**Background**

Small milling shops and toolrooms cut gears, splines, flutes and flats in modest numbers. They need a semi-universal dividing head: a fixture that bolts to the milling table, turns the work through exact steps and tilts for bevel and face work. It sells at a middle price, to buyers who already own chucks, centres and a tailstock. We expect to make 1,500 a year.

**Goals**

- Divide a turn into any whole number of parts from 2 to 50.
- Offer a quicker way to step by 15 degrees, without counting crank turns.
- Tilt the spindle from 10 degrees below level to vertical, readable to 1 degree.
- Hold a cutting force of 1,000 N across the centre and a cutting torque of 25 Nm, with work up to 15 kg.
- Lost motion at the crank of no more than 15 degrees.
- Freeing the crank for a move takes a hand force under 25 N.

**Constraints**

- Centre height 100 ±0.05 mm, to match the tailstock.
- 40 crank turns to one spindle turn, as in the index tables that buyers use.
- Morse 2 socket for centres. The nose takes chuck plates with a 1 1/8 inch x 12 thread and a 30 mm register.
- Buyers fit their own 125 mm chucks, whose backs differ.
- Table with 14 mm T-slots to DIN 650 and M12 bolts.
- The base, with its clamps, covers no more than 180 x 110 mm of table.
- One person lifts it: 17 kg at most, with all its indexing equipment.
- Hand power only, among chips, oil and coolant.
- The maker is a general machine shop. It has no thread grinder, and its gear hobber cannot feed radially.

**Design reasoning**

**What the cut does to the head**

I take the cutting force on the cone of the centre, 9 mm behind its tip and 101.5 mm in front of the tilt axis. That gives 1,000 N x 0.1015 m = 102 Nm trying to tip the spindle. The 25 Nm of cutting torque tries to turn it. Speeds are those of a hand, so stiffness and repeatability matter more than wear.

**Tilting with the crank on board**

The crank has to tilt with the spindle. The obvious layout hangs the body on pivots between two cheeks. But the crank comes out sideways, 35 mm below the tilt axis, on a neck 40 mm in diameter. Through 100 degrees of tilt that neck would sweep an arc-shaped window through one cheek and leave only 15 mm of radius for the pivot. Cheeks would also add their thickness to a 92 mm body, inside a limit of 110 mm.

So the body is a drum of 66 mm radius lying in a cradle, and its sides stay open. A dovetail rib round the drum, with 60 degree flanks, runs in a groove in the base. Two M10 bolts cross the base and draw brass wedges onto one flank. This pushes the other flank against the base and pulls the drum down into the cradle.

At 15 Nm a bolt pulls 15 / (0.2 x 0.010) = 7.5 kN, which puts 7.5 / sin 60 = 8.7 kN on each flank. With friction of 0.1, the four flank contacts hold 4 x 8,700 x 0.1 x 0.0695 = 240 Nm, against 102 Nm. The brass contact is small, at an estimated 170 MPa, so 15 Nm is also the limit for the bolts.

Base and body are grey iron sand castings, which suits 1,500 a year and lets me core the gear chamber. They need draft and 2 to 3 mm of stock. The base's cradle and dovetail are turned in one holding, then serve as the datum for grinding the sole to centre height.

**Forty turns in 35 mm**

A single-start worm on a 40-tooth wheel gives the ratio in one stage. Its lead angle is atan(3.93 / 62.8) = 3.6 degrees, so the wheel can't drive it back. A spur train would need several wheels and a brake.

I choose module 1.25 with a 20 mm worm, which puts the crank's axis 35 mm below the spindle and 65 mm above the table. The crank arm reaches 59.3 mm on its outermost setting and clears the table by almost 6 mm, or by 2.5 mm with the worm dropped out of mesh. Module 1.5 would lower the axis by 5 mm and leave under 1 mm. Module 1 would raise the tooth force at 25 Nm from 1,000 to 1,250 N, on smaller teeth.

The wheel is aluminium bronze, with teeth that wrap the worm. Without radial feed on the hobber, they are milled on five axes. The worm is cut on its ground shaft and nitrided, because a quenched thread would need a thread grinder.

The worm runs in an iron hub whose bore is 5 mm off centre. Turning the hub 40 degrees drops the worm by 5 sin 40 = 3.2 mm, about 0.3 mm clear of the wheel. A hinged worm box would need a housing of its own; this needs one bore in the body. A stop screw in the hub brings the mesh back to the same backlash.

**Counting the turns**

I cover the divisions to 50 with 18 hole circles. At 4 mm spacing from a radius of 27 mm, a single plate would have its last circle at 95 mm and foul the table. Three steel plates of 100 mm carry six circles each. The fitted one has 15 to 20 holes; the others run from 21 to 33 and from 37 to 49. Holes are 3 mm with 3.4 mm mouths, which leaves a land of 0.6 mm between circles.

The crank arm slides on flats to reach each circle. A sprung index pin in its grip drops into the plate, and two brass sector arms mark off the spaces. The pin lifts 16 mm, so its point passes 1.9 mm over the sector's clamp screw.

For 15 degree steps the worm is dropped out and the spindle turned by hand. A lever and pinion push a racked pin into one of 24 tapered holes in the back of a plate on the spindle. The holes sit at a radius of 47.5 mm, and the 1 in 10 taper takes out the play.

**Spindle and lock**

The spindle is hardened 42CrMo4. The front runs in a bought 35 x 62 x 18 taper roller bearing. The tail runs in a honed 28 mm bore in the body, with 0.01 mm play. The centre's load puts 1,000 x 77.5 / 60 = 1.3 kN on the tail. Even if only the 11 mm beside the lock's cross bore carries it, the pressure is about 4 MPa, which is easy at hand speed. A second roller bearing would earn little.

A nut at the tail preloads the spindle through a needle thrust bearing. Gaps of about 0.25 mm round the nut and the spindle's front collar keep chips out, in place of lip seals.

Two brass cotters, drawn together by a screw, grip the tail. The lock carries the cut, so the index pins only locate.

A 58 mm lever on that screw would take about 70 N for a 25 Nm cut, and a fixed lever long enough to ease that would strike the table when freed. So the screw ends in a 13 mm hexagon for a loose spanner of 232 mm, which takes 70 x 58 / 232 = 18 N. The hexagon starts 2 mm outside the flange, so the half circle above it is clear of the head at every tilt. The spanner's ring has twelve points, so where wide work is in the way it can turn the screw in bites of 30 degrees.

At 25 N the screw pulls 25 x 0.232 / (0.2 x 0.008) = 3.6 kN, or 99 MPa in its M8 thread. A careless 100 N would make that 396 MPa and could stretch free-cutting steel, so the screw is 42CrMo4. The instructions limit the pull to 25 N, to spare the brass.

The nose carries a blank iron flange, 140 mm across, which the buyer turns to suit a chuck. Bearings, screws, oilers, wave washers and the circlip are catalogue parts.

**Putting it together**

Bearing, iron seat, wheel and lock nut go onto the spindle first. The direct pin and the tapped cotter go into the body, then the spindle set enters from the front. Thrust bearing and preload nut follow from behind, then the pinion and the lock. The worm and hub go in from the side, and mesh and end play are set.

The body's flat front is then laid towards the cradle and the drum rolled into its dovetail. Wedges, bolts and tilt index follow, then the direct plate, dividing plate, sector arms, crank, flange and centre.

**Check against the brief**

- Divisions 2 to 50: met with the three plates. Changing one means taking off the crank and sector.
- 15 degree steps: met, 24 holes. The hub's two screws must be slackened first.
- Tilt -10 to +90 degrees in 1 degree marks: met with the flange off, missed with it on. Below level the flange swings over the front bolt's nut, so the flange comes off. Strapping the toe instead doesn't help, since at -10 degrees the flange's rim all but touches it. Before release, buyers must be asked whether they need a chuck there; that would take a smaller flange and a sunk nut, whose sizes have to be worked out and which the model doesn't have.
- 1,000 N at the centre: met by calculation. Together with the weight of the work, the tilt clamps have a factor of 240 / 121 = 2. The spindle's weakest section, the relief behind the nose thread, sees 47.5 Nm / 1,306 mm³ = 36 MPa. Even trebled for its sharp corners that is 108 MPa, against a yield of about 650 MPa. Clamp friction is to be tested.
- 15 kg of work: 150 N, 50 mm in front of the flange, adds 19 Nm at the tilt axis. Met by calculation, as part of the same 121 Nm.
- 25 Nm cutting torque: to be tested. I estimate that the lock holds 35 Nm with 25 N on its spanner. The flange is held by its thread alone, so a cut that tends to unscrew it relies on how hard it was tightened. Before release, a test must show how hard the flange or a chuck plate has to be tightened to hold 25 Nm that way, and the instructions must give that torque.
- Lost motion: met. Backlash of 0.05 mm and end play of 0.03 mm give 0.08 / 3.93 x 360 = 7.3 degrees; play in the worm's journal adds about 2, which makes 9 of the 15 allowed.
- Hand force to free the crank: met by calculation. At full lift the pin's spring is squeezed by 27.5 mm, and 0.68 N/mm x 27.5 mm = 19 N. The spindle lock must be freed too; tightened for a 25 Nm cut, it takes 18 N on its spanner. That figure rests on the lock's estimated hold, which is to be tested.
- Centre height: to be tested; 100 mm nominal. The drum may sit up to 0.02 mm low in its cradle, so the rest of the tolerance belongs to grinding, and each head is measured.
- 40 turns, Morse 2, nose thread and register, 14 mm slots and M12 bolts: met. The table keys are stepped to 13.98 mm.
- 125 mm chucks: met by the blank flange, 140 mm across and 12 mm thick.
- Base with clamps: met with bolts in its two slots, 160 x 98 mm; missed with a strap on the toe, whose 12 mm bolt and heel block need more than the 20 mm left in front. No strap is needed, since the toe is bolted through its slot.
- Mass: met, 15.4 kg with flange, centre, three plates and the lock's spanner.
- Chips and coolant: to be tested, since the gaps don't stop fluid as a lip seal would.
- Cost: not costed. The wheel is the weak point, at about an hour of five-axis milling each, or 1,500 hours a year. The head must be costed before release, with a price for wheels from a shop whose hobber feeds radially.

design.py (build123d, millimetres) builds the pieces and their assembly, and ends with product, the parts list, where each made piece names the folder of its shop programs. Its other words: bodies: what moves as one, the first standing still; joins: how the copies of a body hold; joints: a tree, each at 0 in the pose drawn; after: joints that move first; holds_by: the pair that keeps a setting, or hand, or load; flexible: thin and springy; stops: copies that meet at the end of a range; couples: gears, screws, belts and cables; springs: their two ends; order: each copy with the way it comes from, and how far; show: about six seconds of the product at work; stands: false if it is held, hung or bolted down; mounted: what a wall, door or bench holds; beside: lies by the product; yearly: how many are made in a year; spec: the ratings, loads, sizes and flows of such a product; fills: oil, gas, sand, potting or vacuum in a vessel, not drawn. Part 1 of 2:

FILE: design.py
"""Semi-universal dividing head: 100 mm centre height, 40:1 worm, Morse 2 spindle."""
import math

from build123d import *


PITCH = {4: 0.7, 5: 0.8, 6: 1, 8: 1.25, 10: 1.5, 20: 1.5, 25: 1.5, 30: 1.5}
CLEAR, COUNTERBORE = {4: 4.5, 5: 5.5, 6: 6.6, 10: 11}, {4: 7.5, 5: 9.5}  # holes for ISO metric screws
SUNK_HEAD = 9.2  # countersink for ISO 10642 M4
PLAY, SNUG, EDGE, BREAK = 0.03, 0.02, 0.5, 0.3  # running fits, located fits, turned chamfers, broken edges of base and body

# Base; x counts from the tilt axis
HEIGHT, WIDTH, BACK, TOE, FOOT, SHOULDER, FOOT_FILLET = 100, 91, -92, 68, 18, 94.5, 0.8
SLOT_W, SLOT_L = 15, 23  # for M12 table bolts
BAY_W, BAY_END, BAY_FLOOR, BAY_LEDGE, BAY_DRAFT = 44, -56, 20, 45, 2  # cast bay over the rear slot
NUT_SEAT_W, NUT_SEAT_L, NUT_SEAT_H = 41, 28, 16
TENON_W, TENON_L, TENON_H, TENON_WAY, TENON_X = 13, 20, 7, 3.5, (-50, 30)
TABLE_SLOT, TENON_STEP, TENON_SUNK, TENON_TAP = 14, 3.3, 5, 9.5  # the keys are stepped for a DIN 650 T-slot 14
SOLE = TENON_H - TENON_WAY  # off the table, the head rests on its keys
AXIS_Z = SOLE + HEIGHT
LABEL_W, LABEL_H, LABEL_T, LABEL_AT, LABEL_PINS = 62, 29, 0.61, (-56, 16.5), (57, 24)
LABEL_HOLE, LABEL_CLEAR = (1.6, 4.5), 2.1  # for the drive pins
INDEX_L, INDEX_H, INDEX_T, INDEX_BEND, INDEX_LINE = 25.5, 11, 1.9, 2, 13
INDEX_FOOT, INDEX_LIP, INDEX_SCREW, INDEX_TAP = (16, 17), 8.5, (8, 10.5), 10

# Swivel body, dovetail and clamps
DRUM_R, RIB_R, RIB_EDGE, RIB_ROOT, ROOT_FILLET, FLANK, FRONT = 66, 73, 0.5, 31, 2, 60, 31
CRADLE_R, GROOVE_R, LIP_R, FLANK_PLAY = DRUM_R + SNUG, 74.5, 69, 0.3  # the far flank locates the body; the play is at the near one
SIDE = WIDTH / 2 + 0.5  # proud of the base, so that the worm hub swings clear
TILT = (-10, 90)
TICK_DEPTH, TICK_LENGTHS = 0.2, (7, 9.5, 11)  # 1, 5 and 10 degrees
CLAMP_R, CLAMP_ANGLES, WEDGE_D, WEDGE_MOUTH, WEDGE_SUNK, WEDGE_L = 81, (206, 278), 25, 29, 1.5, 22
WEDGE_ROOM, WEDGE_NOTCH, WEDGE_FIT, BOLT_SEAT = 1, 73.5, WEDGE_D - 0.05, (21, 3)  # the bolts take 15 Nm
CHAMBER_X, CHAMBER_Z, CHAMBER_W, CHAMBER_FILLET = (-22, 14), (-54, 38), 60, 8  # cored
RECESS_D, RECESS_X = 42.5, -50  # close round the preload nut, to keep chips from the thrust bearing
OILER_D, OILER_L, OILER_X, OIL_WAY = 6, 6, -29, 4
NIPPLE_Z, NIPPLE_TAP = -18, 8  # grease enters over the worm and leaves through the front bearing

# Spindle; stations are x
MORSE_D, MORSE_TAPER, MORSE_L = 17.78, 0.04995, 64  # Morse 2 taper, DIN 228
NOSE_D, NOSE_PITCH, NOSE_END, NOSE_RELIEF = 28.575, 25.4 / 12, 70, (25.5, 57.5)  # 1 1/8-12 nose thread
REGISTER_D, REGISTER_X = 30, (48.5, 54)
COLLAR_D, COLLAR_X, DIAL_BORE = 61.5, 33, 36  # the collar closes the bearing's seat as a gap seal
BEARING_D, BEARING_OD, BEARING_W, CUP_W = 35, 62, 18, 14  # 32007
CUP_X = COLLAR_X - BEARING_W
WHEEL_BORE, WHEEL_W, WHEEL_HUB, WHEEL_END, WHEEL_KEYWAY = 32, 12, 42, CUP_X, 18.3  # the nut clamps wheel and bearing against the collar
KEY_W, KEY_L, KEY_SUNK, KEY_X = 5, 16, 3, 3  # DIN 6885
LOCKNUT_D, LOCKNUT_OD, LOCKNUT_W, LOCKNUT_RELIEF, JOURNAL_X = 30, 45, 12, (27.7, -8), -20
TAIL_D, TAIL_THREAD, TAIL_END, TAIL_BORE, THROAT_D, THROAT_X = 25, -53, -65, 18, 15, 0
THRUST_OD, THRUST_W, REAR_D, REAR_PLAY = 42, 4, 28, 0.01  # the rear journal runs in a honed bore
JOURNALS = (TAIL_D - PLAY, REAR_D - REAR_PLAY, WHEEL_BORE - SNUG, BEARING_D + SNUG, DIAL_BORE - SNUG, REGISTER_D - PLAY)
NUT_W, NUT_LIP, NUT_SLIT, NUT_SLIT_END, NUT_HOLES, SPANNER_HOLE = 10, 3, 1, 3, 17, (4, 5)
SEAT_D, SEAT_X, SEAT_LIP, SEAT_FLANGE, SEAT_T, SEAT_DEPTH = 68, 12, 55, 88, 8, 20
SEAT_SCREWS, SEAT_SUNK, SEAT_TAP = (38.5, 4, 45), 4.4, 10  # radius, count, angle
DIAL_D, DIAL_X, DIAL_T = 111, 39.5, 9.5  # the direct index plate
DIAL_SCREWS, DIAL_HOLES, DIAL_DRILL = (24, 3), 24, (4.8, 7)
DIAL_HOLE_D, DIAL_TAPER, DIAL_TAPER_L = 5.5, 0.1, 6  # holes and pin share a self-holding taper of 1 in 10
MARK_DEPTH, MARK_LENGTHS = 0.1, (3.5, 4.2, 5)
FLANGE_D, FLANGE_X, FLANGE_T = 140, 65, 12
FLANGE_HUB, HOOK_X, HOOK_HOLE = 60, 57, (6, 6)  # it seats on the direct plate's ground face; holes for a hook spanner
CENTRE_COLLAR, CENTRE_STEP, CENTRE_D, CENTRE_TIP, CENTRE_WRUNG = 18, 13.5, 16.5, 41.5, 0.6  # from the Morse 2 gauge line
POINTER_T, POINTER_W, POINTER_X, POINTER_ANGLE, FINGER_W = 1.21, 12, (-7, 5.5), 20, 4.5
FINGER_LEGS, FINGER_DROP, POINTER_TAP = (7.5, 10.3, 7.5), 55, 10.5

# Direct index pin and spindle lock
PINION_X, PINION_Z, PINION_HEAD, PINION_END, PINION_SCREW = 6, 57, 18, 60, 17.5
PINION_MODULE, PINION_TEETH, PINION_W, PINION_D, PINION_NECK, PINION_GROOVE = 0.6, 17, 10, 12, (8, 13), (7.5, 5.5)
SET_SCREW_BACK = 0.25  # from the groove's floor
DRAG_WASHER = (12.2, 18, 0.3, 0.9)  # bore, outside, sheet and fitted height; 1.3 high when free
PINION_DEPTH = SIDE + PINION_W / 2 + 2
PINION_R = PINION_MODULE * PINION_TEETH / 2
PIN_D, PIN_X, PIN_STROKE, RACK_GAPS, PIN_EDGE = 10, (-12, 24, 28.5, 38.5), 6, range(-5, 3), 0.8
PIN_NOSE, PIN_TIP = (DIAL_HOLE_D - DIAL_TAPER * (x + PIN_STROKE - DIAL_X) for x in PIN_X[2:])
PIN_Z = PINION_Z - PINION_R + PINION_MODULE - PIN_D / 2
LOCK_X, LOCK_Z, LOCK_BORE, LOCK_D, LOCK_HEAD, LOCK_THREAD, LOCK_END = -36, 19, 16, 8, 15.9, 2, 82  # its spanner swings outside the flange
COTTER_D, COTTER_Y, COTTER_L, COTTER_HOLE, SHIM_T = LOCK_BORE - PLAY, 2, 15, 8.4, 1
COTTER_END = COTTER_Y + COTTER_L
LOCK_DEPTH = SIDE + COTTER_END + 2
LEVER_STUD, LEVER_RELIEF, LEVER_NECK, LEVER_IN, LEVER_EDGE = 12, 2.5, 0.8, 7, 1.5  # the neck as a share of the thread
DIRECT_STUD, DIRECT_LEVER_L, DIRECT_LEVER = 8, 34, 30  # thread, length and angle
LOCK_HEX, LOCK_HEX_L, LOCK_TURN = 13, 10, 60
SPANNER_L, SPANNER_W, SPANNER_T, SPANNER_PLAY, SPANNER_AT = 232, 22, 5, 0.2, (0, 100)  # loose, for the lock; pull 25 N at most

# Worm drive; stations count from the spindle axis toward the crank
MODULE, TEETH, WORM_D, WORM_L, BACKLASH, PRESSURE = 1.25, 40, 20, 22, 0.05, 20
LEAD, DISTANCE = math.pi * MODULE, (MODULE * TEETH + WORM_D) / 2
WHEEL_OD, THROAT_R = MODULE * (TEETH + 3), WORM_D / 2 - MODULE
SHAFT_D, WORM_TAIL, WORM_NECK, WORM_COLLAR, SHAFT_SCREW = 14, (12, -30), (16.5, 17), (20, 19.5), 14
PLUG_D, PLUG_L, PLUG_SLOT, PLUG_SCREW, PLUG_EDGE = 20, 15, (2.5, 3), 38.5, 1
ECCENTRIC, SWING, SLEEVE_D, HUB_START, HUB_FLANGE, HUB_T, SLEEVE_DEPTH = 5, 40, 34, 21, 66, 8, 26
HUB_SCREWS, HUB_SCREW_ANGLES, HUB_TAP, HUB_TAKE_UP = 27.5, (85, 225), 12.5, 3  # hexagon heads, for a spanner behind the plate
STOP_WALL, STOP_NOTCH = 12, 16  # a screw in the end of one slot stops the hub at the mesh that was set
NECK_D, SPIGOT_D, HUB_END, HUB_OILER = 40, 20, 83, (35, 60)
PLATE_D, PLATE_T, PLATE_AT, PLATE_SCREWS, PLATE_TAP = 100, 6.5, 66, (16, 3, -25), 8
CIRCLE_R, HOLES_A, HOLE_D, HOLE_BREAK, FIRST_HOLE = range(27, 48, 4), range(15, 21), 3, 0.2, 94
HOLES_B, HOLES_C, SPARES_AT = (21, 23, 27, 29, 31, 33), (37, 39, 41, 43, 47, 49), ((-80, 135), (-135, 225))
SECTOR_AT, SECTOR_R, SECTOR_T, RING_T, ARM_W, SECTOR_ANGLES = PLATE_AT + PLATE_T, 18.5, 6.35, 3.3, 12, (72, 35)
BEVEL, BEVEL_FROM, BEVEL_LAND, SECTOR_SCREW = 25, 28, 2, (21.3, 7)
LAP_R = SECTOR_R + 0.35
SECTOR_WASHER = (20.3, 28, 0.3, 0.9)  # 1.8 high when free
CLIP_T, CLIP_GROOVE = 1.2, (19, 1.3)  # DIN 471
CLIP_AT = SECTOR_AT + 2 * RING_T + SECTOR_WASHER[3]

# Crank and plunger; plunger stations count from the arm's inner face
CRANK_AT, CRANK_T, CRANK_W, CRANK_R, CRANK_TAIL, CRANK_SLOT, FLATS = 87.5, 12, 24.5, CIRCLE_R[4], -12, 21, 10
CRANK_ANGLE, CRANK_EDGE = FIRST_HOLE - 3 * 360 / HOLES_A[4], 0.8
SHAFT_END = CRANK_AT + CRANK_T - 0.5
WASHER_D, WASHER_T = 21, 4
GRIP_D, GRIP_Z, KNURL_Z, BARREL_COLLAR, STEM_D, CROSS_PIN, CROSS_PIN_D = 19, (19, 72.5), (21, 66), 16, 7, 68.5, 2
BARREL_D, BARREL_END, PISTON_D, SPRING_ROOM, SPRING_END, STROKE = 14, 60.5, 11, 9.8, 56.5, 16  # the stroke lifts the pin over the sector screw
GRIP_BORE, GRIP_FLOOR, STEM_HOLE = 14.5, 61, 7.2
TIP_Z, SHANK_D, PISTON_FIT = (-18.5, -12, -8.5), 6, PISTON_D - 2 * PLAY
SPRING_D, SPRING_WIRE, SPRING_COILS, SPRING_FREE = 9.4, 0.9, 16, 56

UP, DOWN = (Align.CENTER, Align.CENTER, Align.MIN), (Align.CENTER, Align.CENTER, Align.MAX)
NEAR, FAR, FORE = Rot(90, 0, 0), Rot(-90, 0, 0), Rot(0, 90, 0)  # z toward the crank, away from it, toward the nose


def polar(radius, angle):
    return radius * math.cos(math.radians(angle)), radius * math.sin(math.radians(angle))


def tan(angle):
    return math.tan(math.radians(angle))


def flank(radius):
    """Half the width of the dovetail at this radius."""
    return RIB_ROOT + (radius - DRUM_R) / tan(FLANK)


def morse(depth):
    return MORSE_D - MORSE_TAPER * depth


def mark_length(degree, lengths):
    return lengths[(degree % 5 == 0) + (degree % 10 == 0)]


def section(*corners):
    """Half section about Z; a corner is (diameter, z) or (diameter, z, chamfer)."""
    with BuildSketch(Plane.XZ) as sketch:
        Polygon(*[(d / 2, z) for d, z, *_ in corners], align=None)
        for d, z, *size in corners:
            if any(size):
                chamfer(sketch.vertices().sort_by_distance((d / 2, z))[0], *size)
    return sketch.sketch


def shaft(start, *steps, edge=EDGE):
    """Half section of a stepped shaft; a step is (diameter, end). Its outer edges are chamfered."""
    sizes, corners = [0, *(d for d, _ in steps), 0], [(0, start)]
    for before, (d, end), after in zip(sizes, steps, sizes[2:]):
        corners += [(d, start, edge * (d - before > 3 * edge)), (d, end, edge * (d - after > 3 * edge))]
        start = end
    return section(*corners, (0, start))


def ring(bore, outside, start, end, edge=EDGE):
    return section((bore, start, edge), (outside, start, edge), (outside, end, edge), (bore, end, edge))


def drill(d, depth):
    Cylinder(d / 2, depth, align=DOWN, mode=Mode.SUBTRACT)


def tap(d, depth):
    drill(d, depth)
    drill(d - PITCH[d], depth + 2 * PITCH[d])


def countersink(d, mouth):
    Cone(d / 2, mouth / 2, (mouth - d) / 2, align=DOWN, mode=Mode.SUBTRACT)


def break_mouth(d, size=BREAK):
    countersink(d, d + 2 * size)


def lying(shapes, axis, *stations):
    """The edges or faces that lie square to the axis, at these stations along it."""
    return [shape for at in stations for shape in shapes.filter_by_position(axis, at - SNUG, at + SNUG) if shape.bounding_box().size.dot(axis.direction) < SNUG]


def gear(module, teeth, backlash):
    """Involute outline, with a tooth on +X."""
    pitch = module * teeth / 2
    base, root, tip = pitch * math.cos(math.radians(PRESSURE)), pitch - 1.25 * module, pitch + module
    roll = lambda r: math.degrees(math.tan(a := math.acos(min(base / r, 1))) - a)
    half = lambda r: 90 / teeth - math.degrees(backlash / 2 / pitch) + roll(pitch) - roll(r)
    radii = [root + (tip - root) * k / 6 for k in range(7)]
    with BuildSketch() as outline:
        with BuildLine():
            for a in (360 * k / teeth for k in range(teeth)):
                Spline([polar(r, a - half(r)) for r in radii])
                RadiusArc(polar(tip, a - half(tip)), polar(tip, a + half(tip)), -tip)
                Spline([polar(r, a + half(r)) for r in radii])
                RadiusArc(polar(root, a + half(root)), polar(root, a + 360 / teeth - half(root)), -root)
        make_face()
    return outline.face()


def gap(module, backlash, rise):
    """Half the width of a rack's or worm's tooth gap, so far above the pitch line."""
    return (math.pi * module / 2 + backlash) / 2 + rise * tan(PRESSURE)


def mirrored(half):
    return [(r, -y) for r, y in half] + half[::-1]


CLAMPS = [(x, HEIGHT + z) for x, z in (polar(CLAMP_R, a) for a in CLAMP_ANGLES)]
HUB_HOLES = [(x - ECCENTRIC, z - DISTANCE) for x, z in (polar(HUB_SCREWS, a) for a in HUB_SCREW_ANGLES)]
SLOT_ENDS = (BACK + SLOT_L - SLOT_W / 2, TOE - SLOT_L + SLOT_W / 2)
RIB_SIDE = flank(RIB_R - RIB_EDGE)
GROOVE = [(CRADLE_R, WIDTH / 2), (CRADLE_R, RIB_SIDE + 1), (LIP_R, flank(LIP_R)), (GROOVE_R, flank(GROOVE_R))]
CRADLE = [(r, -y - FLANK_PLAY) for r, y in GROOVE] + GROOVE[::-1]  # (radius, y)
ON_STOP = Pos(-ECCENTRIC, 0, SIDE + HUB_T / 2) * Rot(0, 0, HUB_SCREW_ANGLES[1]) * Pos(HUB_SCREWS, 0, 0) * NEAR  # in the hub, from a hub screw's axis
DRUM = [(DRUM_R - EDGE, SIDE), (DRUM_R, SIDE - EDGE), (DRUM_R, RIB_ROOT), (RIB_R - RIB_EDGE, RIB_SIDE), (RIB_R, RIB_SIDE - RIB_EDGE)]  # (radius, y)


def make_bay():
    with BuildPart() as bay:
        with BuildSketch(Plane.XY.offset(BAY_FLOOR)):
            with Locations((BACK, 0)):
                RectangleRounded(2 * (BAY_END - BACK), BAY_W, 8)
        extrude(amount=HEIGHT, taper=-BAY_DRAFT)
        fillet(bay.edges().group_by(Axis.Z)[0], 3)
        with BuildSketch(Plane.XY.offset(BAY_LEDGE)):
            with Locations((BACK / 2, 0)):
                Rectangle(-BACK, BAY_W + 2 * (BAY_LEDGE - BAY_FLOOR) * tan(BAY_DRAFT))
        extrude(amount=HEIGHT, taper=-BAY_DRAFT)
    return bay.part


def make_base():
    with BuildPart() as base:
        with BuildSketch(Plane.XZ) as side:
            Polygon((BACK, 0), (TOE, 0), (TOE, FOOT), (FRONT, FOOT), (FRONT, SHOULDER), (BACK, SHOULDER), align=None)
            fillet(side.vertices().sort_by_distance((FRONT, FOOT))[0], FOOT_FILLET)
        extrude(amount=WIDTH / 2, both=True)
        with BuildSketch(Plane.XY.offset(HEIGHT)):
            Polygon((0, -WIDTH), *CRADLE, (0, WIDTH), align=None)
        revolve(axis=Axis((0, 0, HEIGHT), (0, 1, 0)), mode=Mode.SUBTRACT)
        add(make_bay(), mode=Mode.SUBTRACT)
        with BuildSketch(Plane.YZ.offset(BACK)):
            with Locations((0, FOOT + NUT_SEAT_H / 2)):
                SlotOverall(NUT_SEAT_W, NUT_SEAT_H)
        extrude(amount=NUT_SEAT_L, mode=Mode.SUBTRACT)
        with BuildSketch():
            with Locations((BACK, 0), (TOE, 0)):
                SlotOverall(2 * SLOT_L, SLOT_W)
        extrude(amount=BAY_FLOOR + 1, mode=Mode.SUBTRACT)
        Box(-2 * BACK, TENON_W, TENON_WAY, align=UP, mode=Mode.SUBTRACT)
        edges = base.edges()
        outer = lying(edges, Axis.X, BACK, TOE) + lying(edges, Axis.Y, -WIDTH / 2, WIDTH / 2) + lying(edges, Axis.Z, 0, SHOULDER)
        slots = [edge for edge in lying(edges, Axis.Z, FOOT) if min(edge.distance_to((x, 0, FOOT)) for x in SLOT_ENDS) < SLOT_W / 2 + SNUG]
        mouth = [edge for edge in lying(edges, Axis.X, FRONT) if edge.center().Z > FOOT + 2 * FOOT_FILLET]
        chamfer(outer + slots + mouth, BREAK)
        with Locations(*[Location((x, 0, TENON_WAY), (180, 0, 0)) for x in TENON_X]):
            tap(5, TENON_TAP)
        with Locations(*[Pos(x, -WIDTH / 2, z) * NEAR for x, z in CLAMPS]):
            drill(CLEAR[10], WIDTH)
            drill(WEDGE_D, WEDGE_SUNK + WEDGE_L + WEDGE_ROOM)
            countersink(WEDGE_D, WEDGE_MOUTH)
        with Locations(*[Pos(x, WIDTH / 2, z) * FAR for x, z in CLAMPS]):
            drill(*BOLT_SEAT)
            break_mouth(BOLT_SEAT[0])
        with Locations(Pos(LABEL_AT[0], -WIDTH / 2, LABEL_AT[1]) * NEAR), GridLocations(*LABEL_PINS, 2, 2):
            drill(*LABEL_HOLE)
        with Locations((BACK + INDEX_SCREW[0], INDEX_SCREW[1] - WIDTH / 2, SHOULDER)):
            tap(4, INDEX_TAP)
    return base.part


def make_chamber():
    with BuildPart() as chamber:
        with Locations((sum(CHAMBER_X) / 2, 0, sum(CHAMBER_Z) / 2)):
            Box(CHAMBER_X[1] - CHAMBER_X[0], CHAMBER_W, CHAMBER_Z[1] - CHAMBER_Z[0])
        fillet(chamber.edges(), CHAMBER_FILLET)
    return chamber.part


def make_body():
    with BuildPart() as body:
        with BuildSketch() as drum:
            Polygon(*mirrored([(0, SIDE), *DRUM]), align=None)
            fillet([drum.vertices().sort_by_distance((DRUM_R, y))[0] for y in (-RIB_ROOT, RIB_ROOT)], ROOT_FILLET)
        revolve(axis=Axis.Y)
        split(bisect_by=Plane.YZ.offset(FRONT), keep=Keep.BOTTOM)
        chamfer(lying(body.edges(), Axis.X, FRONT), BREAK)
        add(make_chamber(), mode=Mode.SUBTRACT)
        front = Plane.YZ.offset(FRONT)
        with Locations(front):
            drill(SEAT_D, SEAT_DEPTH)
            break_mouth(SEAT_D)
            drill(REAR_D, FRONT + RIB_R)
            with PolarLocations(*SEAT_SCREWS):
                tap(4, SEAT_TAP)
            with Locations((0, PIN_Z)):
                drill(PIN_D, FRONT - PIN_X[0])
                break_mouth(PIN_D)
            with Locations((PINION_SCREW, PINION_Z)):
                drill(5, FRONT - PINION_X)
                countersink(5, 6)
        with Locations(Pos(RECESS_X - RIB_R, 0, 0) * Rot(0, -90, 0)):
            drill(RECESS_D, RIB_R)
        chamfer(body.edges(Select.LAST).sort_by(Axis.X)[0], BREAK)
        with Locations(Pos(-ECCENTRIC, -SIDE, -DISTANCE) * NEAR):
            drill(SLEEVE_D, SLEEVE_DEPTH)
            break_mouth(SLEEVE_D)
        with Locations(*[Pos(x, -SIDE, z) * NEAR for x, z in HUB_HOLES]):
            tap(5, HUB_TAP)
        with Locations(Pos(PINION_X, SIDE, PINION_Z) * FAR):
            drill(PINION_D, PINION_DEPTH)
            break_mouth(PINION_D)
        with Locations(Pos(LOCK_X, SIDE, LOCK_Z) * FAR):
            drill(LOCK_BORE, LOCK_DEPTH)
            break_mouth(LOCK_BORE)
        with Locations(Pos(0, SIDE, -DISTANCE) * FAR):
            drill(PLUG_D, SIDE - CHAMBER_W / 2 + 1)
            break_mouth(PLUG_D)
        with Locations(Pos(OILER_X, SIDE, 0) * FAR):
            drill(OILER_D, OILER_L + 1)
            drill(OIL_WAY, SIDE)
        with Locations(Pos(0, SIDE, NIPPLE_Z) * FAR):
            drill(6, NIPPLE_TAP)
            drill(6 - PITCH[6], SIDE)
        with Locations(Location((0, PLUG_SCREW, -DRUM_R), (180, 0, 0))):
            drill(5, DRUM_R - DISTANCE)
        with Locations(Rot(0, POINTER_ANGLE, 0) * Pos(0, 0, RIB_R)):
            tap(5, POINTER_TAP)
        for length in TICK_LENGTHS:  # the tilt scale, cut with a 90 degree point
            degrees = [a for a in range(TILT[0], TILT[1] + 1) if mark_length(a, TICK_LENGTHS) == length]
            with Locations(*[Rot(0, a, 0) * Pos(-DRUM_R, -SIDE, 0) for a in degrees]):
                Box(2 * length, TICK_DEPTH * 2**0.5, TICK_DEPTH * 2**0.5, rotation=(45, 0, 0), mode=Mode.SUBTRACT)
    return body.part


def make_wedge():
    """The nut of a tilt clamp. Its notch, on -X, presses the rib onto the base's far flank and the drum into the cradle."""
    with BuildPart() as notch:
        revolve(section((0, 0), (2 * CLAMP_R, 0), (2 * CLAMP_R, flank(CLAMP_R)), (2 * LIP_R, flank(LIP_R)), (0, flank(LIP_R))), Axis.Z)
        split(bisect_by=Plane.YZ.offset(WEDGE_NOTCH), keep=Keep.BOTTOM)
    with BuildPart() as wedge:
        revolve(ring(10, WEDGE_FIT, -WEDGE_L, 0), Axis.Z)
        add(Pos(-CLAMP_R, 0, WEDGE_SUNK - WIDTH / 2) * notch.part, mode=Mode.SUBTRACT)
    return wedge.part


def make_table_key():
    with BuildPart() as key:
        Box(TENON_L, TENON_W - SNUG, TENON_H, align=DOWN)
        Box(TENON_L, TABLE_SLOT - SNUG, TENON_STEP, align=DOWN)
        drill(CLEAR[5], TENON_H)
        drill(COUNTERBORE[5], TENON_SUNK)
    return key.part


def make_nameplate():
    with BuildPart() as plate:
        with BuildSketch():
            RectangleRounded(LABEL_W, LABEL_H, 1)
            with GridLocations(*LABEL_PINS, 2, 2):
                Circle(LABEL_CLEAR / 2, mode=Mode.SUBTRACT)
        extrude(amount=LABEL_T)
    return plate.part


def make_tilt_index():
    with BuildPart() as index:
        with BuildSketch(Plane.YZ) as angle:
            Polygon((0, 0), (INDEX_FOOT[1], 0), (INDEX_FOOT[1], INDEX_T), (INDEX_T, INDEX_T), (INDEX_T, INDEX_H), (0, INDEX_H), align=None)
            fillet(angle.vertices().sort_by_distance((INDEX_T, INDEX_T))[0], INDEX_BEND)
            fillet(angle.vertices().sort_by_distance((0, 0))[0], INDEX_BEND + INDEX_T)
        extrude(amount=INDEX_L)
        fillet(index.edges().filter_by(Axis.Y).group_by(Axis.Z)[-1], 1)
        with Locations((INDEX_FOOT[0], INDEX_LIP, 0)):
            Box(INDEX_L, INDEX_L, INDEX_T, align=Align.MIN, mode=Mode.SUBTRACT)  # clears the dovetail
        with Locations((*INDEX_SCREW, INDEX_T)):
            drill(CLEAR[4], INDEX_T)
        with Locations((INDEX_L, 0, HEIGHT - SHOULDER)):
            Box(2 * INDEX_LINE, 0.6, 0.3, mode=Mode.SUBTRACT)  # the line that the scale is read by
    return index.part


def make_spindle():
    with BuildPart() as spindle:
        tail, rear, wheel, bearing, dial, register = JOURNALS
        revolve(shaft(TAIL_END, (TAIL_D, TAIL_THREAD), (tail, RECESS_X + 1), (rear, JOURNAL_X), (LOCKNUT_D, LOCKNUT_RELIEF[1]),
                      (LOCKNUT_RELIEF[0], EDGE - WHEEL_W / 2), (wheel, WHEEL_END + EDGE), (bearing, COLLAR_X), (COLLAR_D, DIAL_X),
                      (dial, REGISTER_X[0]), (register, REGISTER_X[1]), NOSE_RELIEF, (NOSE_D, NOSE_END)), Axis.Z)
        socket = NOSE_END - (MORSE_D - THROAT_D) / MORSE_TAPER
        revolve(section((0, TAIL_END), (TAIL_BORE, TAIL_END), (TAIL_BORE, THROAT_X), (THROAT_D, THROAT_X + 0.5), (THROAT_D, socket),
                        (MORSE_D, NOSE_END), (0, NOSE_END)), Axis.Z, mode=Mode.SUBTRACT)
        with BuildSketch(Plane.YZ.offset(WHEEL_BORE / 2 - KEY_SUNK)):
            with Locations((0, KEY_X)):
                SlotOverall(KEY_L, KEY_W, rotation=90)
        extrude(amount=KEY_W, mode=Mode.SUBTRACT)
        with Locations((0, 0, DIAL_X)), PolarLocations(*DIAL_SCREWS):
            drill(4, DIAL_X - COLLAR_X)
    return spindle.part


def make_bearing_seat():
    with BuildPart() as seat:
        face = FRONT + SEAT_T
        revolve(section((SEAT_LIP, SEAT_X), (SEAT_D - SNUG, SEAT_X, 1), (SEAT_D - SNUG, FRONT), (SEAT_FLANGE, FRONT, EDGE),
                        (SEAT_FLANGE, face, EDGE), (BEARING_OD - SNUG, face, 1), (BEARING_OD - SNUG, CUP_X), (SEAT_LIP, CUP_X)), Axis.Z)
        with Locations((0, 0, face)), PolarLocations(*SEAT_SCREWS):
            drill(CLEAR[4], SEAT_T)
            drill(COUNTERBORE[4], SEAT_SUNK)
    return seat.part


def wheel_flank(z, side):
    """One flank of a tooth gap on +X, from root to rim: what the worm's thread leaves as it rolls through the plane at z."""
    pitch = DISTANCE - WORM_D / 2
    root, tip = (math.sqrt((WORM_D / 2 + k * MODULE) ** 2 - z**2) for k in (1.25, 1))
    thread_y = lambda h: MODULE / 2 * math.atan(z / h) + side * gap(MODULE, BACKLASH / 2, WORM_D / 2 - math.hypot(h, z))
    points = [polar(DISTANCE - root, math.degrees((thread_y(root) + side * BACKLASH) / pitch))]  # eased for the worm's crest
    for h in (tip + (THROAT_R - EDGE - tip) * k / 5 for k in range(6)):  # heights over the worm's axis
        contact = (WORM_D / 2 - h) * 0.02 / (thread_y(h + 0.01) - thread_y(h - 0.01))
        points.append(Vector(DISTANCE - h, contact).rotate(Axis.Z, math.degrees((thread_y(h) - contact) / pitch)))
    return points


def make_worm_wheel():
    """Throated: its teeth wrap the worm and touch it along a line."""
    with BuildPart() as tooth_gap:
        for z in (k * (WHEEL_W / 2 + 0.1) / 3 for k in range(-3, 4)):
            left, right = wheel_flank(z, 1), wheel_flank(z, -1)
            with BuildSketch(Plane.XY.offset(z)):
                with BuildLine():
                    Polyline(right[1], right[0], left[0], left[1])
                    Spline(left[1:])
                    Line(left[-1], right[-1])
                    Spline(right[1:])
                make_face()
        loft()
    with BuildPart() as wheel:
        with BuildSketch(Plane.XZ):
            Polygon((0, -WHEEL_W / 2), (WHEEL_OD / 2, -WHEEL_W / 2), (WHEEL_OD / 2, WHEEL_W / 2), (0, WHEEL_W / 2), align=None)
            with Locations((DISTANCE, 0)):
                Circle(THROAT_R, mode=Mode.SUBTRACT)
        revolve(axis=Axis.Z)
        with PolarLocations(0, TEETH, 180 / TEETH):
            add(tooth_gap.part, mode=Mode.SUBTRACT)
        revolve(shaft(0, (WHEEL_HUB, WHEEL_END)), Axis.Z)
        with Locations((0, 0, WHEEL_END)):
            drill(WHEEL_BORE, 2 * WHEEL_END)
            countersink(WHEEL_BORE, WHEEL_BORE + 2 * EDGE)
        Box(WHEEL_KEYWAY, KEY_W, 2 * WHEEL_END, align=(Align.MIN, Align.CENTER, Align.CENTER), mode=Mode.SUBTRACT)
    return wheel.part


def make_preload_nut():
    """A screw pinches the slit to lock the thread; the two holes take a pin socket."""
    with BuildPart() as nut:
        revolve(ring(TAIL_D, THRUST_OD, -NUT_W, 0), Axis.Z)
        with Locations((NUT_SLIT_END, 0, -NUT_LIP)):
            Box(THRUST_OD, THRUST_OD, NUT_SLIT, align=(Align.MIN, Align.CENTER, Align.MAX), mode=Mode.SUBTRACT)
        with Locations((NUT_HOLES, 0)):
            drill(4, NUT_W)
            drill(CLEAR[4], NUT_LIP)
        with PolarLocations(NUT_HOLES, 2, 90):
            drill(*SPANNER_HOLE)
    return nut.part


def make_direct_plate():
    with BuildPart() as plate:
        revolve(section((DIAL_BORE, 0, EDGE), (DIAL_D, 0), (DIAL_D, DIAL_T, EDGE), (DIAL_BORE, DIAL_T, EDGE)), Axis.Z)
        with Locations((0, 0, DIAL_T)), PolarLocations(*DIAL_SCREWS):
            drill(CLEAR[4], DIAL_T)
            countersink(CLEAR[4], SUNK_HEAD)
        with PolarLocations(PIN_Z, DIAL_HOLES):
            Cylinder(DIAL_DRILL[0] / 2, DIAL_DRILL[1], align=UP, mode=Mode.SUBTRACT)
            Cone(DIAL_HOLE_D / 2, (DIAL_HOLE_D - DIAL_TAPER * DIAL_TAPER_L) / 2, DIAL_TAPER_L, align=UP, mode=Mode.SUBTRACT)
        for length in MARK_LENGTHS:  # the degrees, as 90 degree vees
            with Locations(*[Rot(0, 0, a) * Pos(DIAL_D / 2, 0, 0) for a in range(360) if mark_length(a, MARK_LENGTHS) == length]):
                Box(MARK_DEPTH * 2**0.5, MARK_DEPTH * 2**0.5, length, rotation=(0, 0, 45), align=UP, mode=Mode.SUBTRACT)
    return plate.part


def make_flange():
    with BuildPart() as flange:
        back, step, face = DIAL_X + DIAL_T, REGISTER_X[1] + 1, FLANGE_X + FLANGE_T
        revolve(section((REGISTER_D, back, EDGE), (FLANGE_HUB, back, EDGE), (FLANGE_HUB, FLANGE_X), (FLANGE_D, FLANGE_X, EDGE),
                        (FLANGE_D, face, EDGE), (NOSE_D, face, 0.3), (NOSE_D, step), (REGISTER_D, step)), Axis.Z)
        with Locations(*[Rot(0, 0, a) * Pos(FLANGE_HUB / 2, 0, HOOK_X) * FORE for a in (0, 180)]):
            drill(*HOOK_HOLE)
    return flange.part


def make_centre():
    """Morse 2 shank, gauge line at z = 0, and a 60 degree point."""
    with BuildPart() as centre:
        point = CENTRE_TIP - (CENTRE_D - 0.6) / 2 / tan(30)
        revolve(section((0, -MORSE_L), (morse(MORSE_L), -MORSE_L, 1), (CENTRE_COLLAR, (CENTRE_COLLAR - MORSE_D) / MORSE_TAPER),
                        (CENTRE_COLLAR, CENTRE_STEP - 0.75), (CENTRE_D, CENTRE_STEP), (CENTRE_D, point), (0.6, CENTRE_TIP), (0, CENTRE_TIP)), Axis.Z)
    return centre.part


def make_pointer():
    knee = Vector(FINGER_LEGS[0], POINTER_T / 2)
    heel = knee + polar(FINGER_LEGS[1], -FINGER_DROP)
    tip = heel + polar(FINGER_LEGS[2], POINTER_ANGLE)
    with BuildPart() as pointer:
        with BuildSketch(Plane.XZ):
            with BuildLine():
                FilletPolyline((POINTER_X[0], knee.Y), knee, heel, tip, radius=1.5 * POINTER_T)
            trace(line_width=POINTER_T)
        extrude(amount=POINTER_W / 2, both=True)
        with BuildSketch() as plan:
            Polygon(*mirrored([(POINTER_X[0], POINTER_W / 2), (POINTER_X[1], POINTER_W / 2), (POINTER_X[1], FINGER_W / 2),
                               (heel.X + 1.5, FINGER_W / 2), (tip.X + 0.5, 0.3)]), align=None)
            fillet([v for v in plan.vertices() if abs(v.Y) > FINGER_W], 1)
            Circle(CLEAR[5] / 2, mode=Mode.SUBTRACT)
        extrude(amount=POINTER_W, both=True, mode=Mode.INTERSECT)
    return pointer.part


def make_direct_pin():
    with BuildPart() as pin:
        back, step, taper, tip = PIN_X
        revolve(section((0, back), (PIN_D - PLAY, back, PIN_EDGE), (PIN_D - PLAY, step, EDGE), (PIN_NOSE, step), (PIN_NOSE, taper), (PIN_TIP, tip, EDGE), (0, tip)), Axis.Z)
        with BuildSketch(Plane.XZ):  # the rack, on -X
            with Locations(*[(PINION_MODULE - PIN_D / 2, PINION_X + k * math.pi * PINION_MODULE) for k in RACK_GAPS]):
                Polygon(*mirrored([(-k * PINION_MODULE, gap(PINION_MODULE, BACKLASH, k * PINION_MODULE)) for k in (1, -1.25)]), align=None)
        extrude(amount=PIN_D, both=True, mode=Mode.SUBTRACT)
    return pin.part


def make_pinion_shaft():
    """The drag washer under the head draws the groove's wall against the set screw."""
    with BuildPart() as pinion:
        extrude(gear(PINION_MODULE, PINION_TEETH, BACKLASH), PINION_W / 2, both=True)
        (groove, width), wall = PINION_GROOVE, PINION_SCREW - 5 / 2
        revolve(shaft(0, PINION_NECK, (PINION_D - PLAY, wall), (groove, wall + width),
                      (PINION_D - PLAY, SIDE + DRAG_WASHER[3]), (PINION_HEAD, PINION_END)), Axis.Z)
        with Locations(Pos(0, 0, PINION_END - LEVER_IN) * Rot(0, 0, DIRECT_LEVER) * FORE):
            Cylinder(DIRECT_STUD / 2, PINION_HEAD, mode=Mode.SUBTRACT)
    return pinion.part


def make_lock_screw():
    """It draws the two cotters together, onto the spindle's tail. Its end is a hexagon for the loose spanner."""
    with BuildPart() as screw:
        shoulder = COTTER_END + SHIM_T
        revolve(section((0, -COTTER_END), (LOCK_D, -COTTER_END, EDGE), (LOCK_D, shoulder), (LOCK_HEAD, shoulder, EDGE),
                        (LOCK_HEAD, LOCK_END, 1), (0, LOCK_END)), Axis.Z)
        with BuildSketch(Plane.XY.offset(LOCK_END - LOCK_HEX_L)):
            Circle(LOCK_HEAD)
            RegularPolygon(LOCK_HEX / 2, 6, major_radius=False, mode=Mode.SUBTRACT)
        extrude(amount=LOCK_HEX_L, mode=Mode.SUBTRACT)
    return screw.part


def cotter(hole):
    """The hollow, on -X, fits the spindle."""
    with BuildPart() as piece:
        revolve(section((hole, -COTTER_L), (COTTER_D, -COTTER_L, EDGE), (COTTER_D, 0, EDGE), (hole, 0)), Axis.Z)
        with Locations(Pos(-LOCK_Z, 0, COTTER_Y) * NEAR):
            Cylinder(JOURNALS[1] / 2, COTTER_D, mode=Mode.SUBTRACT)
    return piece.part


def make_tapped_cotter():
    return cotter(LOCK_D)


def make_plain_cotter():
    return cotter(COTTER_HOLE)


def lever(stud, length):
    with BuildPart() as handle:
        neck = LEVER_NECK * stud
        revolve(section((0, -LEVER_STUD), (stud, -LEVER_STUD, EDGE), (stud, -LEVER_RELIEF), (neck, -LEVER_RELIEF), (neck, 0), (stud + 1.5, 0),
                        (stud + 2, length, LEVER_EDGE), (0, length)), Axis.Z)
    return handle.part


def make_direct_lever():
    return lever(DIRECT_STUD, DIRECT_LEVER_L)


def make_lock_spanner():
    """Its ring has twelve points, to fit the hexagon every 30 degrees."""
    with BuildPart() as spanner:
        with BuildSketch():
            SlotCenterPoint((SPANNER_L / 2, 0), (SPANNER_L, 0), SPANNER_W)
        extrude(amount=SPANNER_T)
        rims = spanner.edges().group_by(Axis.Z)
        chamfer([*rims[0], *rims[-1]], EDGE)
        with BuildSketch():
            for turn in (0, 30):
                RegularPolygon((LOCK_HEX + SPANNER_PLAY) / 2, 6, major_radius=False, rotation=turn)
        extrude(amount=SPANNER_T, mode=Mode.SUBTRACT)
    return spanner.part


def make_worm_shaft():
    """One start, right hand."""
    # The thread is finish cut on the ground journal and nitrided, not quenched and thread ground
    with BuildPart() as groove:
        with BuildLine() as turn:
            Helix(LEAD, LEAD, WORM_D / 2)
        with BuildSketch(Plane.XZ):
            Polygon(*mirrored([(WORM_D / 2 + k * MODULE, gap(MODULE, BACKLASH / 2, k * MODULE)) for k in (1.2, -1.25)]), align=None)
        sweep(path=turn.line, is_frenet=True)
    with BuildPart() as worm:
        revolve(shaft(WORM_TAIL[1], (WORM_TAIL[0], -WORM_L / 2), (WORM_D + 2 * MODULE, WORM_L / 2), WORM_NECK, WORM_COLLAR,
                      (SHAFT_D - PLAY, SHAFT_END)), Axis.Z)
        for k in range(-4, 4):
            add(Pos(0, 0, (k - 0.25) * LEAD) * groove.part, mode=Mode.SUBTRACT)
        with Locations(Pos(0, 0, CRANK_AT)), PolarLocations((FLATS - PLAY + SHAFT_D) / 2, 2, CRANK_ANGLE + 90):
            Box(SHAFT_D, SHAFT_D, CRANK_T, align=UP, mode=Mode.SUBTRACT)
        with Locations((0, 0, SHAFT_END)):
            tap(6, SHAFT_SCREW)
    return worm.part


def make_thrust_washer():
    with BuildPart() as washer:
        revolve(ring(SHAFT_D + 1, WORM_COLLAR[0] + 2, WORM_COLLAR[1], HUB_START, edge=0), Axis.Z)
    return washer.part


def make_thrust_plug():
    with BuildPart() as plug:
        revolve(shaft(-PLUG_L, (PLUG_D, 0), edge=PLUG_EDGE), Axis.Z)
        Box(PLUG_D, *PLUG_SLOT, align=DOWN, mode=Mode.SUBTRACT)
    return plug.part


def make_worm_hub():
    """About the worm's axis; sleeve and flange lie off centre, toward -X."""
    with BuildPart() as hub:
        face, groove = SIDE + HUB_T, CLIP_AT + CLIP_T - CLIP_GROOVE[1]
        revolve(shaft(face - 1, (NECK_D, PLATE_AT), (SPIGOT_D - PLAY, HUB_END)), Axis.Z)
        revolve(ring(CLIP_GROOVE[0], NECK_D, groove, CLIP_AT + CLIP_T, edge=0), Axis.Z, mode=Mode.SUBTRACT)
        revolve(Pos(-ECCENTRIC, 0) * shaft(HUB_START, (SLEEVE_D - PLAY, SIDE), (HUB_FLANGE, face)), Axis((-ECCENTRIC, 0, 0), (0, 0, 1)))
        with BuildSketch(Plane.XY.offset(SIDE)):
            for a in HUB_SCREW_ANGLES:
                with BuildLine(mode=Mode.PRIVATE) as way:
                    CenterArc((-ECCENTRIC, 0), HUB_SCREWS, a - HUB_TAKE_UP, SWING + HUB_TAKE_UP)
                SlotArc(way.edge(), CLEAR[5])
        extrude(amount=HUB_T, dir=(0, 0, 1), mode=Mode.SUBTRACT)
        with Locations(ON_STOP * Pos(0, 0, STOP_WALL + STOP_NOTCH / 2)):
            Cylinder(STOP_NOTCH / 2, HUB_T, rotation=(90, 0, 0), mode=Mode.SUBTRACT)
            drill(5, STOP_WALL + STOP_NOTCH / 2)
        with Locations((0, 0, HUB_END)):
            drill(SHAFT_D, HUB_END)
        with Locations((0, 0, PLATE_AT)), PolarLocations(*PLATE_SCREWS):
            tap(4, PLATE_TAP)
        with Locations(Rot(0, 0, HUB_OILER[0]) * Pos(NECK_D / 2, 0, HUB_OILER[1]) * FORE):
            drill(OILER_D, NECK_D / 2)
    return hub.part


def make_dividing_plate(counts):
    with BuildPart() as plate:
        revolve(ring(SPIGOT_D, PLATE_D, -PLATE_T, 0), Axis.Z)
        front, back = Location(), Location((0, 0, -PLATE_T), (180, 0, 0))
        with Locations([at for count, radius in zip(counts, CIRCLE_R) for at in PolarLocations(radius, count, FIRST_HOLE)]):
            drill(HOLE_D, PLATE_T)
            with Locations(front, back):
                break_mouth(HOLE_D, HOLE_BREAK)
        with PolarLocations(*PLATE_SCREWS):
            drill(CLEAR[4], PLATE_T)
            countersink(CLEAR[4], SUNK_HEAD)
            with Locations(back):
                break_mouth(CLEAR[4], HOLE_BREAK)
    return plate.part


def arm_outline(side):
    """The reading edge lies along +X and the arm to that side of it."""
    with BuildSketch() as outline:
        with Locations((PLATE_D / 4, side * ARM_W / 2)):
            Rectangle(PLATE_D / 2, ARM_W)
        Circle(PLATE_D / 2, mode=Mode.INTERSECT)
        Circle(SECTOR_R)
    return outline.sketch


def sector_arm(side):
    """The two rings are halved into each other, and stand proud of the inner arm, so that the screw's washer squeezes them."""
    with BuildPart() as arm:
        with BuildSketch():
            add(arm_outline(side))
            Circle(SPIGOT_D / 2 + PLAY, mode=Mode.SUBTRACT)
        extrude(amount=SECTOR_T)
        with Locations((0, 0, SECTOR_T if side > 0 else SECTOR_T - RING_T)):
            drill(2 * LAP_R, SECTOR_T - RING_T)
        with BuildSketch(Plane.YZ.offset(BEVEL_FROM)):
            Polygon((0, BEVEL_LAND), (side * ARM_W, BEVEL_LAND + ARM_W * tan(BEVEL)), (0, ARM_W), align=None)
        extrude(amount=PLATE_D, dir=(1, 0, 0), mode=Mode.SUBTRACT)
    return arm.part


def make_inner_sector_arm():
    with BuildPart() as arm:
        add(sector_arm(1))
        with Locations((*SECTOR_SCREW, SECTOR_T)):
            drill(5, SECTOR_T)
    return arm.part


def make_outer_sector_arm():
    return sector_arm(-1)


def make_crank_arm():
    with BuildPart() as arm:
        with BuildSketch():
            SlotCenterPoint(((CRANK_TAIL + CRANK_R) / 2, 0), (CRANK_R, 0), CRANK_W)
        extrude(amount=CRANK_T)
        chamfer(arm.edges().group_by(Axis.Z)[-1], CRANK_EDGE)
        with BuildSketch():
            SlotCenterPoint(((CRANK_TAIL + CRANK_SLOT) / 2, 0), (CRANK_SLOT, 0), FLATS)
            with Locations((CRANK_R, 0)):
                Circle(BARREL_D / 2)
        extrude(amount=CRANK_T, mode=Mode.SUBTRACT)
    return arm.part


def make_crank_washer():
    with BuildPart() as washer:
        revolve(section((CLEAR[6], 0), (WASHER_D, 0), (WASHER_D, WASHER_T, 1), (CLEAR[6], WASHER_T)), Axis.Z)
    return washer.part


def make_plunger_sleeve():
    with BuildPart() as sleeve:
        revolve(shaft(0, (BARREL_D + 0.04, CRANK_T), (BARREL_COLLAR, GRIP_Z[0]), (BARREL_D - 0.05, BARREL_END), edge=0.3), Axis.Z)
        with Locations(Rot(180, 0, 0)):
            drill(PISTON_D, CRANK_T + STROKE)
            drill(SPRING_ROOM, SPRING_END)
            drill(STEM_HOLE, BARREL_END)
    return sleeve.part


def make_grip():
    """Diamond knurled over KNURL_Z."""
    with BuildPart() as grip:
        start, end = GRIP_Z
        revolve(section((GRIP_BORE, start), (GRIP_D, start, 1), (GRIP_D, end, 0.8), (STEM_D, end, 0.3), (STEM_D, GRIP_FLOOR), (GRIP_BORE, GRIP_FLOOR)), Axis.Z)
        with Locations(Pos(0, 0, CROSS_PIN) * FORE):
            Cylinder(CROSS_PIN_D / 2, GRIP_D, mode=Mode.SUBTRACT)
    return grip.part


def make_index_pin():
    with BuildPart() as pin:
        tip, cone, shank = TIP_Z
        revolve(section((0, tip), (HOLE_D - PLAY, tip, EDGE), (HOLE_D - PLAY, cone), (SHANK_D, shank), (SHANK_D, 0), (PISTON_FIT, 0, 0.3),
                        (PISTON_FIT, CRANK_T), (STEM_D - PLAY, CRANK_T), (STEM_D - PLAY, GRIP_Z[1], 0.3), (0, GRIP_Z[1])), Axis.Z)
        with Locations(Pos(0, 0, CROSS_PIN) * FORE):
            Cylinder(CROSS_PIN_D / 2, GRIP_D, mode=Mode.SUBTRACT)
    return pin.part


def tube(bore, outside, length):
    with BuildPart() as part:
        revolve(ring(bore, outside, 0, length, edge=0), Axis.Z)
    return part.part


def make_plunger_spring():
    return tube(SPRING_D - 2 * SPRING_WIRE, SPRING_D, SPRING_END - CRANK_T)


# Bought parts
def screw(corners, key, top, depth):
    with BuildPart() as part:
        revolve(section(*corners), Axis.Z)
        with BuildSketch(Plane.XY.offset(top)):
            RegularPolygon(key / 2, 6, major_radius=False)
        extrude(amount=-depth, mode=Mode.SUBTRACT)
    return part.part


def make_cap_screw(d, length):
    head = {4: 7, 5: 8.5, 6: 10}[d]
    return screw([(0, -length), (d, -length, EDGE), (d, 0), (head, 0), (head, d, d / 10), (0, d)], d - 1, d, 0.55 * d)


def make_sunk_screw(length):
    return screw([(0, -length), (4, -length, 0.4), (4, -2.48), (8.96, 0), (0, 0)], 2.5, 0, 1.8)


def make_set_screw():
    return screw([(0, -16), (5, -16, 0.6), (5, 0), (0, 0)], 2.5, 0, 3)


def make_tipped_screw(length):
    """A set screw whose brass tip ends at z = 0."""
    return screw([(0, 2.3), (2.4, 2.3), (2.4, 1.2), (5, 1.2, EDGE), (5, length, EDGE), (0, length)], 2.5, length, 3)


def make_brass_tip():
    with BuildPart() as tip:
        revolve(section((0, 0), (2.4, 0, 0.2), (2.4, 2.3), (0, 2.3)), Axis.Z)
    return tip.part


def make_grease_nipple():
    with BuildPart() as nipple:
        with BuildSketch():
            RegularPolygon(3.5, 6, major_radius=False, rotation=30)
        extrude(amount=3)
        revolve(section((2.5, -5.5), (6, -5.5, 0.6), (6, 3), (4.9, 4.4), (4.9, 5.8), (6.5, 6.8), (6.5, 7.9), (3.2, 10.5), (2, 10.5), (2, 10), (0, 10), (0, 3), (2.5, 3)), Axis.Z)
        with Locations((0, 0, 3)):
            drill(2.5, 3)
        with Locations((0, 0, 9.6)):
            Sphere(0.9)
    return nipple.part


def make_sector_screw():
    with BuildPart() as part:
        revolve(section((0, -6), (5, -6, EDGE), (5, 0), (9.5, 0), (9.5, 3, 0.8), (0, 3)), Axis.Z)
        with Locations((0, 0, 3)):
            Box(1.2, 10, 1.4, align=DOWN, mode=Mode.SUBTRACT)
    return part.part


def make_hex_screw(d, length):
    with BuildPart() as bolt:
        with BuildSketch():
            RegularPolygon(0.8 * d, 6, major_radius=False)
        extrude(amount={5: 3.5, 10: 6.4}[d])
        revolve(section((0, -length), (d, -length, 0.6), (d, 0), (0, 0)), Axis.Z)
    return bolt.part


def make_drive_pin():
    with BuildPart() as pin:
        revolve(section((0, -4), (1.6, -4, 0.2), (1.6, 0), (2.8, 0), (2.8, 1, 0.7), (0, 1)), Axis.Z)
    return pin.part


def make_cross_pin():
    with BuildPart() as pin:
        revolve(section((1.2, -16), (CROSS_PIN_D, -16, 0.2), (CROSS_PIN_D, 0, 0.2), (1.2, 0)), Axis.Z)
        Box(0.24, CROSS_PIN_D, 16, align=(Align.CENTER, Align.MAX, Align.MAX), mode=Mode.SUBTRACT)
    return pin.part


def make_oiler():
    with BuildPart() as oiler:
        revolve(ring(3, OILER_D + 0.04, -OILER_L, 0, edge=0.3), Axis.Z)
        with Locations((0, 0, -1.7)):
            Sphere(1.7)
    return oiler.part


def make_bearing_cup():
    with BuildPart() as cup:
        revolve(section((51, 0), (BEARING_OD, 0, 1), (BEARING_OD, CUP_W), (59, CUP_W)), Axis.Z)
    return cup.part


def make_bearing_cone():
    with BuildPart() as cone:
        revolve(section((BEARING_D, 0), (43, 0), (43, 1.75), (51.95, 1.75), (58.95, CUP_W), (49, BEARING_W - 2), (49, BEARING_W), (BEARING_D, BEARING_W, 1)), Axis.Z)
    return cone.part


def make_wheel_nut():
    with BuildPart() as nut:
        revolve(section((LOCKNUT_D, 0), (LOCKNUT_OD, 0, 2.5), (LOCKNUT_OD, LOCKNUT_W), (LOCKNUT_D, LOCKNUT_W)), Axis.Z)
        with PolarLocations(LOCKNUT_OD / 2, 3, 60):
            Box(4, 5, LOCKNUT_W, align=UP, mode=Mode.SUBTRACT)
        with Locations(*[Rot(0, 0, a) * Pos(LOCKNUT_OD / 2, 0, 7) * FORE for a in (0, 120, 240)]):
            drill(6, 1)  # its locking screws
    return nut.part


def make_wheel_key():
    with BuildPart() as key:
        with BuildSketch():
            SlotOverall(KEY_L, KEY_W)
        extrude(amount=KEY_W)
    return key.part


def make_wave_washer(bore, outside, sheet, height):
    wave = lambda r: Edge.make_spline([(*polar(r, a), (height - sheet) / 2 * (1 + math.cos(math.radians(3 * a)))) for a in range(0, 360, 10)], periodic=True)
    with BuildPart() as washer:
        extrude(Face.make_surface_from_curves(wave(bore / 2), wave(outside / 2)), amount=sheet, dir=(0, 0, 1))
    return washer.part


def make_circlip():
    with BuildPart() as clip:
        with BuildSketch():
            with Locations((0, 0.5)):
                Circle(11.6)
            with Locations((0, -10.85)):
                Rectangle(11.6, 6)
                Rectangle(3.6, 7, mode=Mode.SUBTRACT)
                with GridLocations(7.6, 0, 2, 1):
                    Circle(1, mode=Mode.SUBTRACT)
            Circle(CLIP_GROOVE[0] / 2 + 4, mode=Mode.INTERSECT)
            Circle(CLIP_GROOVE[0] / 2, mode=Mode.SUBTRACT)
        extrude(amount=CLIP_T)
    return clip.part

if __name__ == "__main__":
    sole, centre, flip = Pos(0, 0, SOLE), Pos(0, 0, AXIS_Z), Rot(180, 0, 0)
    on_spindle, far_side = centre * FORE, centre * Pos(0, SIDE, 0)
    on_worm = Pos(0, 0, AXIS_Z - DISTANCE) * NEAR
    on_crank = on_worm * Pos(0, 0, CRANK_AT) * Rot(0, 0, CRANK_ANGLE)
    on_plunger = on_crank * Pos(CRANK_R, 0, 0) * Rot(0, 0, -60)
    on_sector = on_worm * Pos(0, 0, SECTOR_AT) * Rot(0, 0, SECTOR_ANGLES[0])
    on_pinion = centre * Pos(PINION_X, 0, PINION_Z) * FAR * Rot(0, 0, 90)
    on_cotters = centre * Pos(LOCK_X, 0, LOCK_Z)
    on_lock = on_cotters * FAR
    on_nut = on_spindle * Pos(0, 0, RECESS_X - THRUST_W - NUT_W) * flip
    on_label = sole * Pos(LABEL_AT[0], -WIDTH / 2, LABEL_AT[1]) * NEAR
    on_index = sole * Pos(BACK, -WIDTH / 2, SHOULDER)
    on_pointer = centre * Rot(0, POINTER_ANGLE, 0) * Pos(0, 0, RIB_R)
    on_hub = [centre * Pos(x, -SIDE - HUB_T, z) * NEAR for x, z in HUB_HOLES]
    on_keys = [Pos(x, 0, 0) * flip for x in TENON_X]
    on_bolts = [sole * Pos(x, WIDTH / 2 - BOLT_SEAT[1], z) * FAR for x, z in CLAMPS]
    on_plug, on_stop = centre * Pos(0, PLUG_SCREW, -DISTANCE - PLUG_D / 2) * flip, on_worm * ON_STOP * Pos(0, 0, 5 / 2)
    on_sector_screw = on_sector * Pos(*SECTOR_SCREW, 2 * RING_T) * Rot(0, 0, -SECTOR_ANGLES[0])
    oiler = make_oiler()
    assembly = Compound(children=[
        sole * make_base(),  # Base
        *[at * make_table_key() for at in on_keys],  # Table key
        *[at * Pos(0, 0, -TENON_SUNK) * make_cap_screw(5, 10) for at in on_keys],  # Key screw
        on_label * make_nameplate(),  # Nameplate
        *[on_label * at * Pos(0, 0, LABEL_T) * make_drive_pin() for at in GridLocations(*LABEL_PINS, 2, 2)],  # Drive pin
        on_index * make_tilt_index(),  # Tilt index
        on_index * Pos(*INDEX_SCREW, INDEX_T) * make_cap_screw(4, 10),  # Index screw
        *[sole * Pos(x, WEDGE_SUNK - WIDTH / 2, z) * NEAR * Rot(0, 0, a) * make_wedge() for (x, z), a in zip(CLAMPS, CLAMP_ANGLES)],  # Wedge
        *[at * tube(10.5, 20, 2) for at in on_bolts],  # Clamp washer
        *[at * Pos(0, 0, 2) * make_hex_screw(10, 90) for at in on_bolts],  # Clamp bolt
        centre * make_body(),  # Body
        on_pointer * make_pointer(),  # Pointer
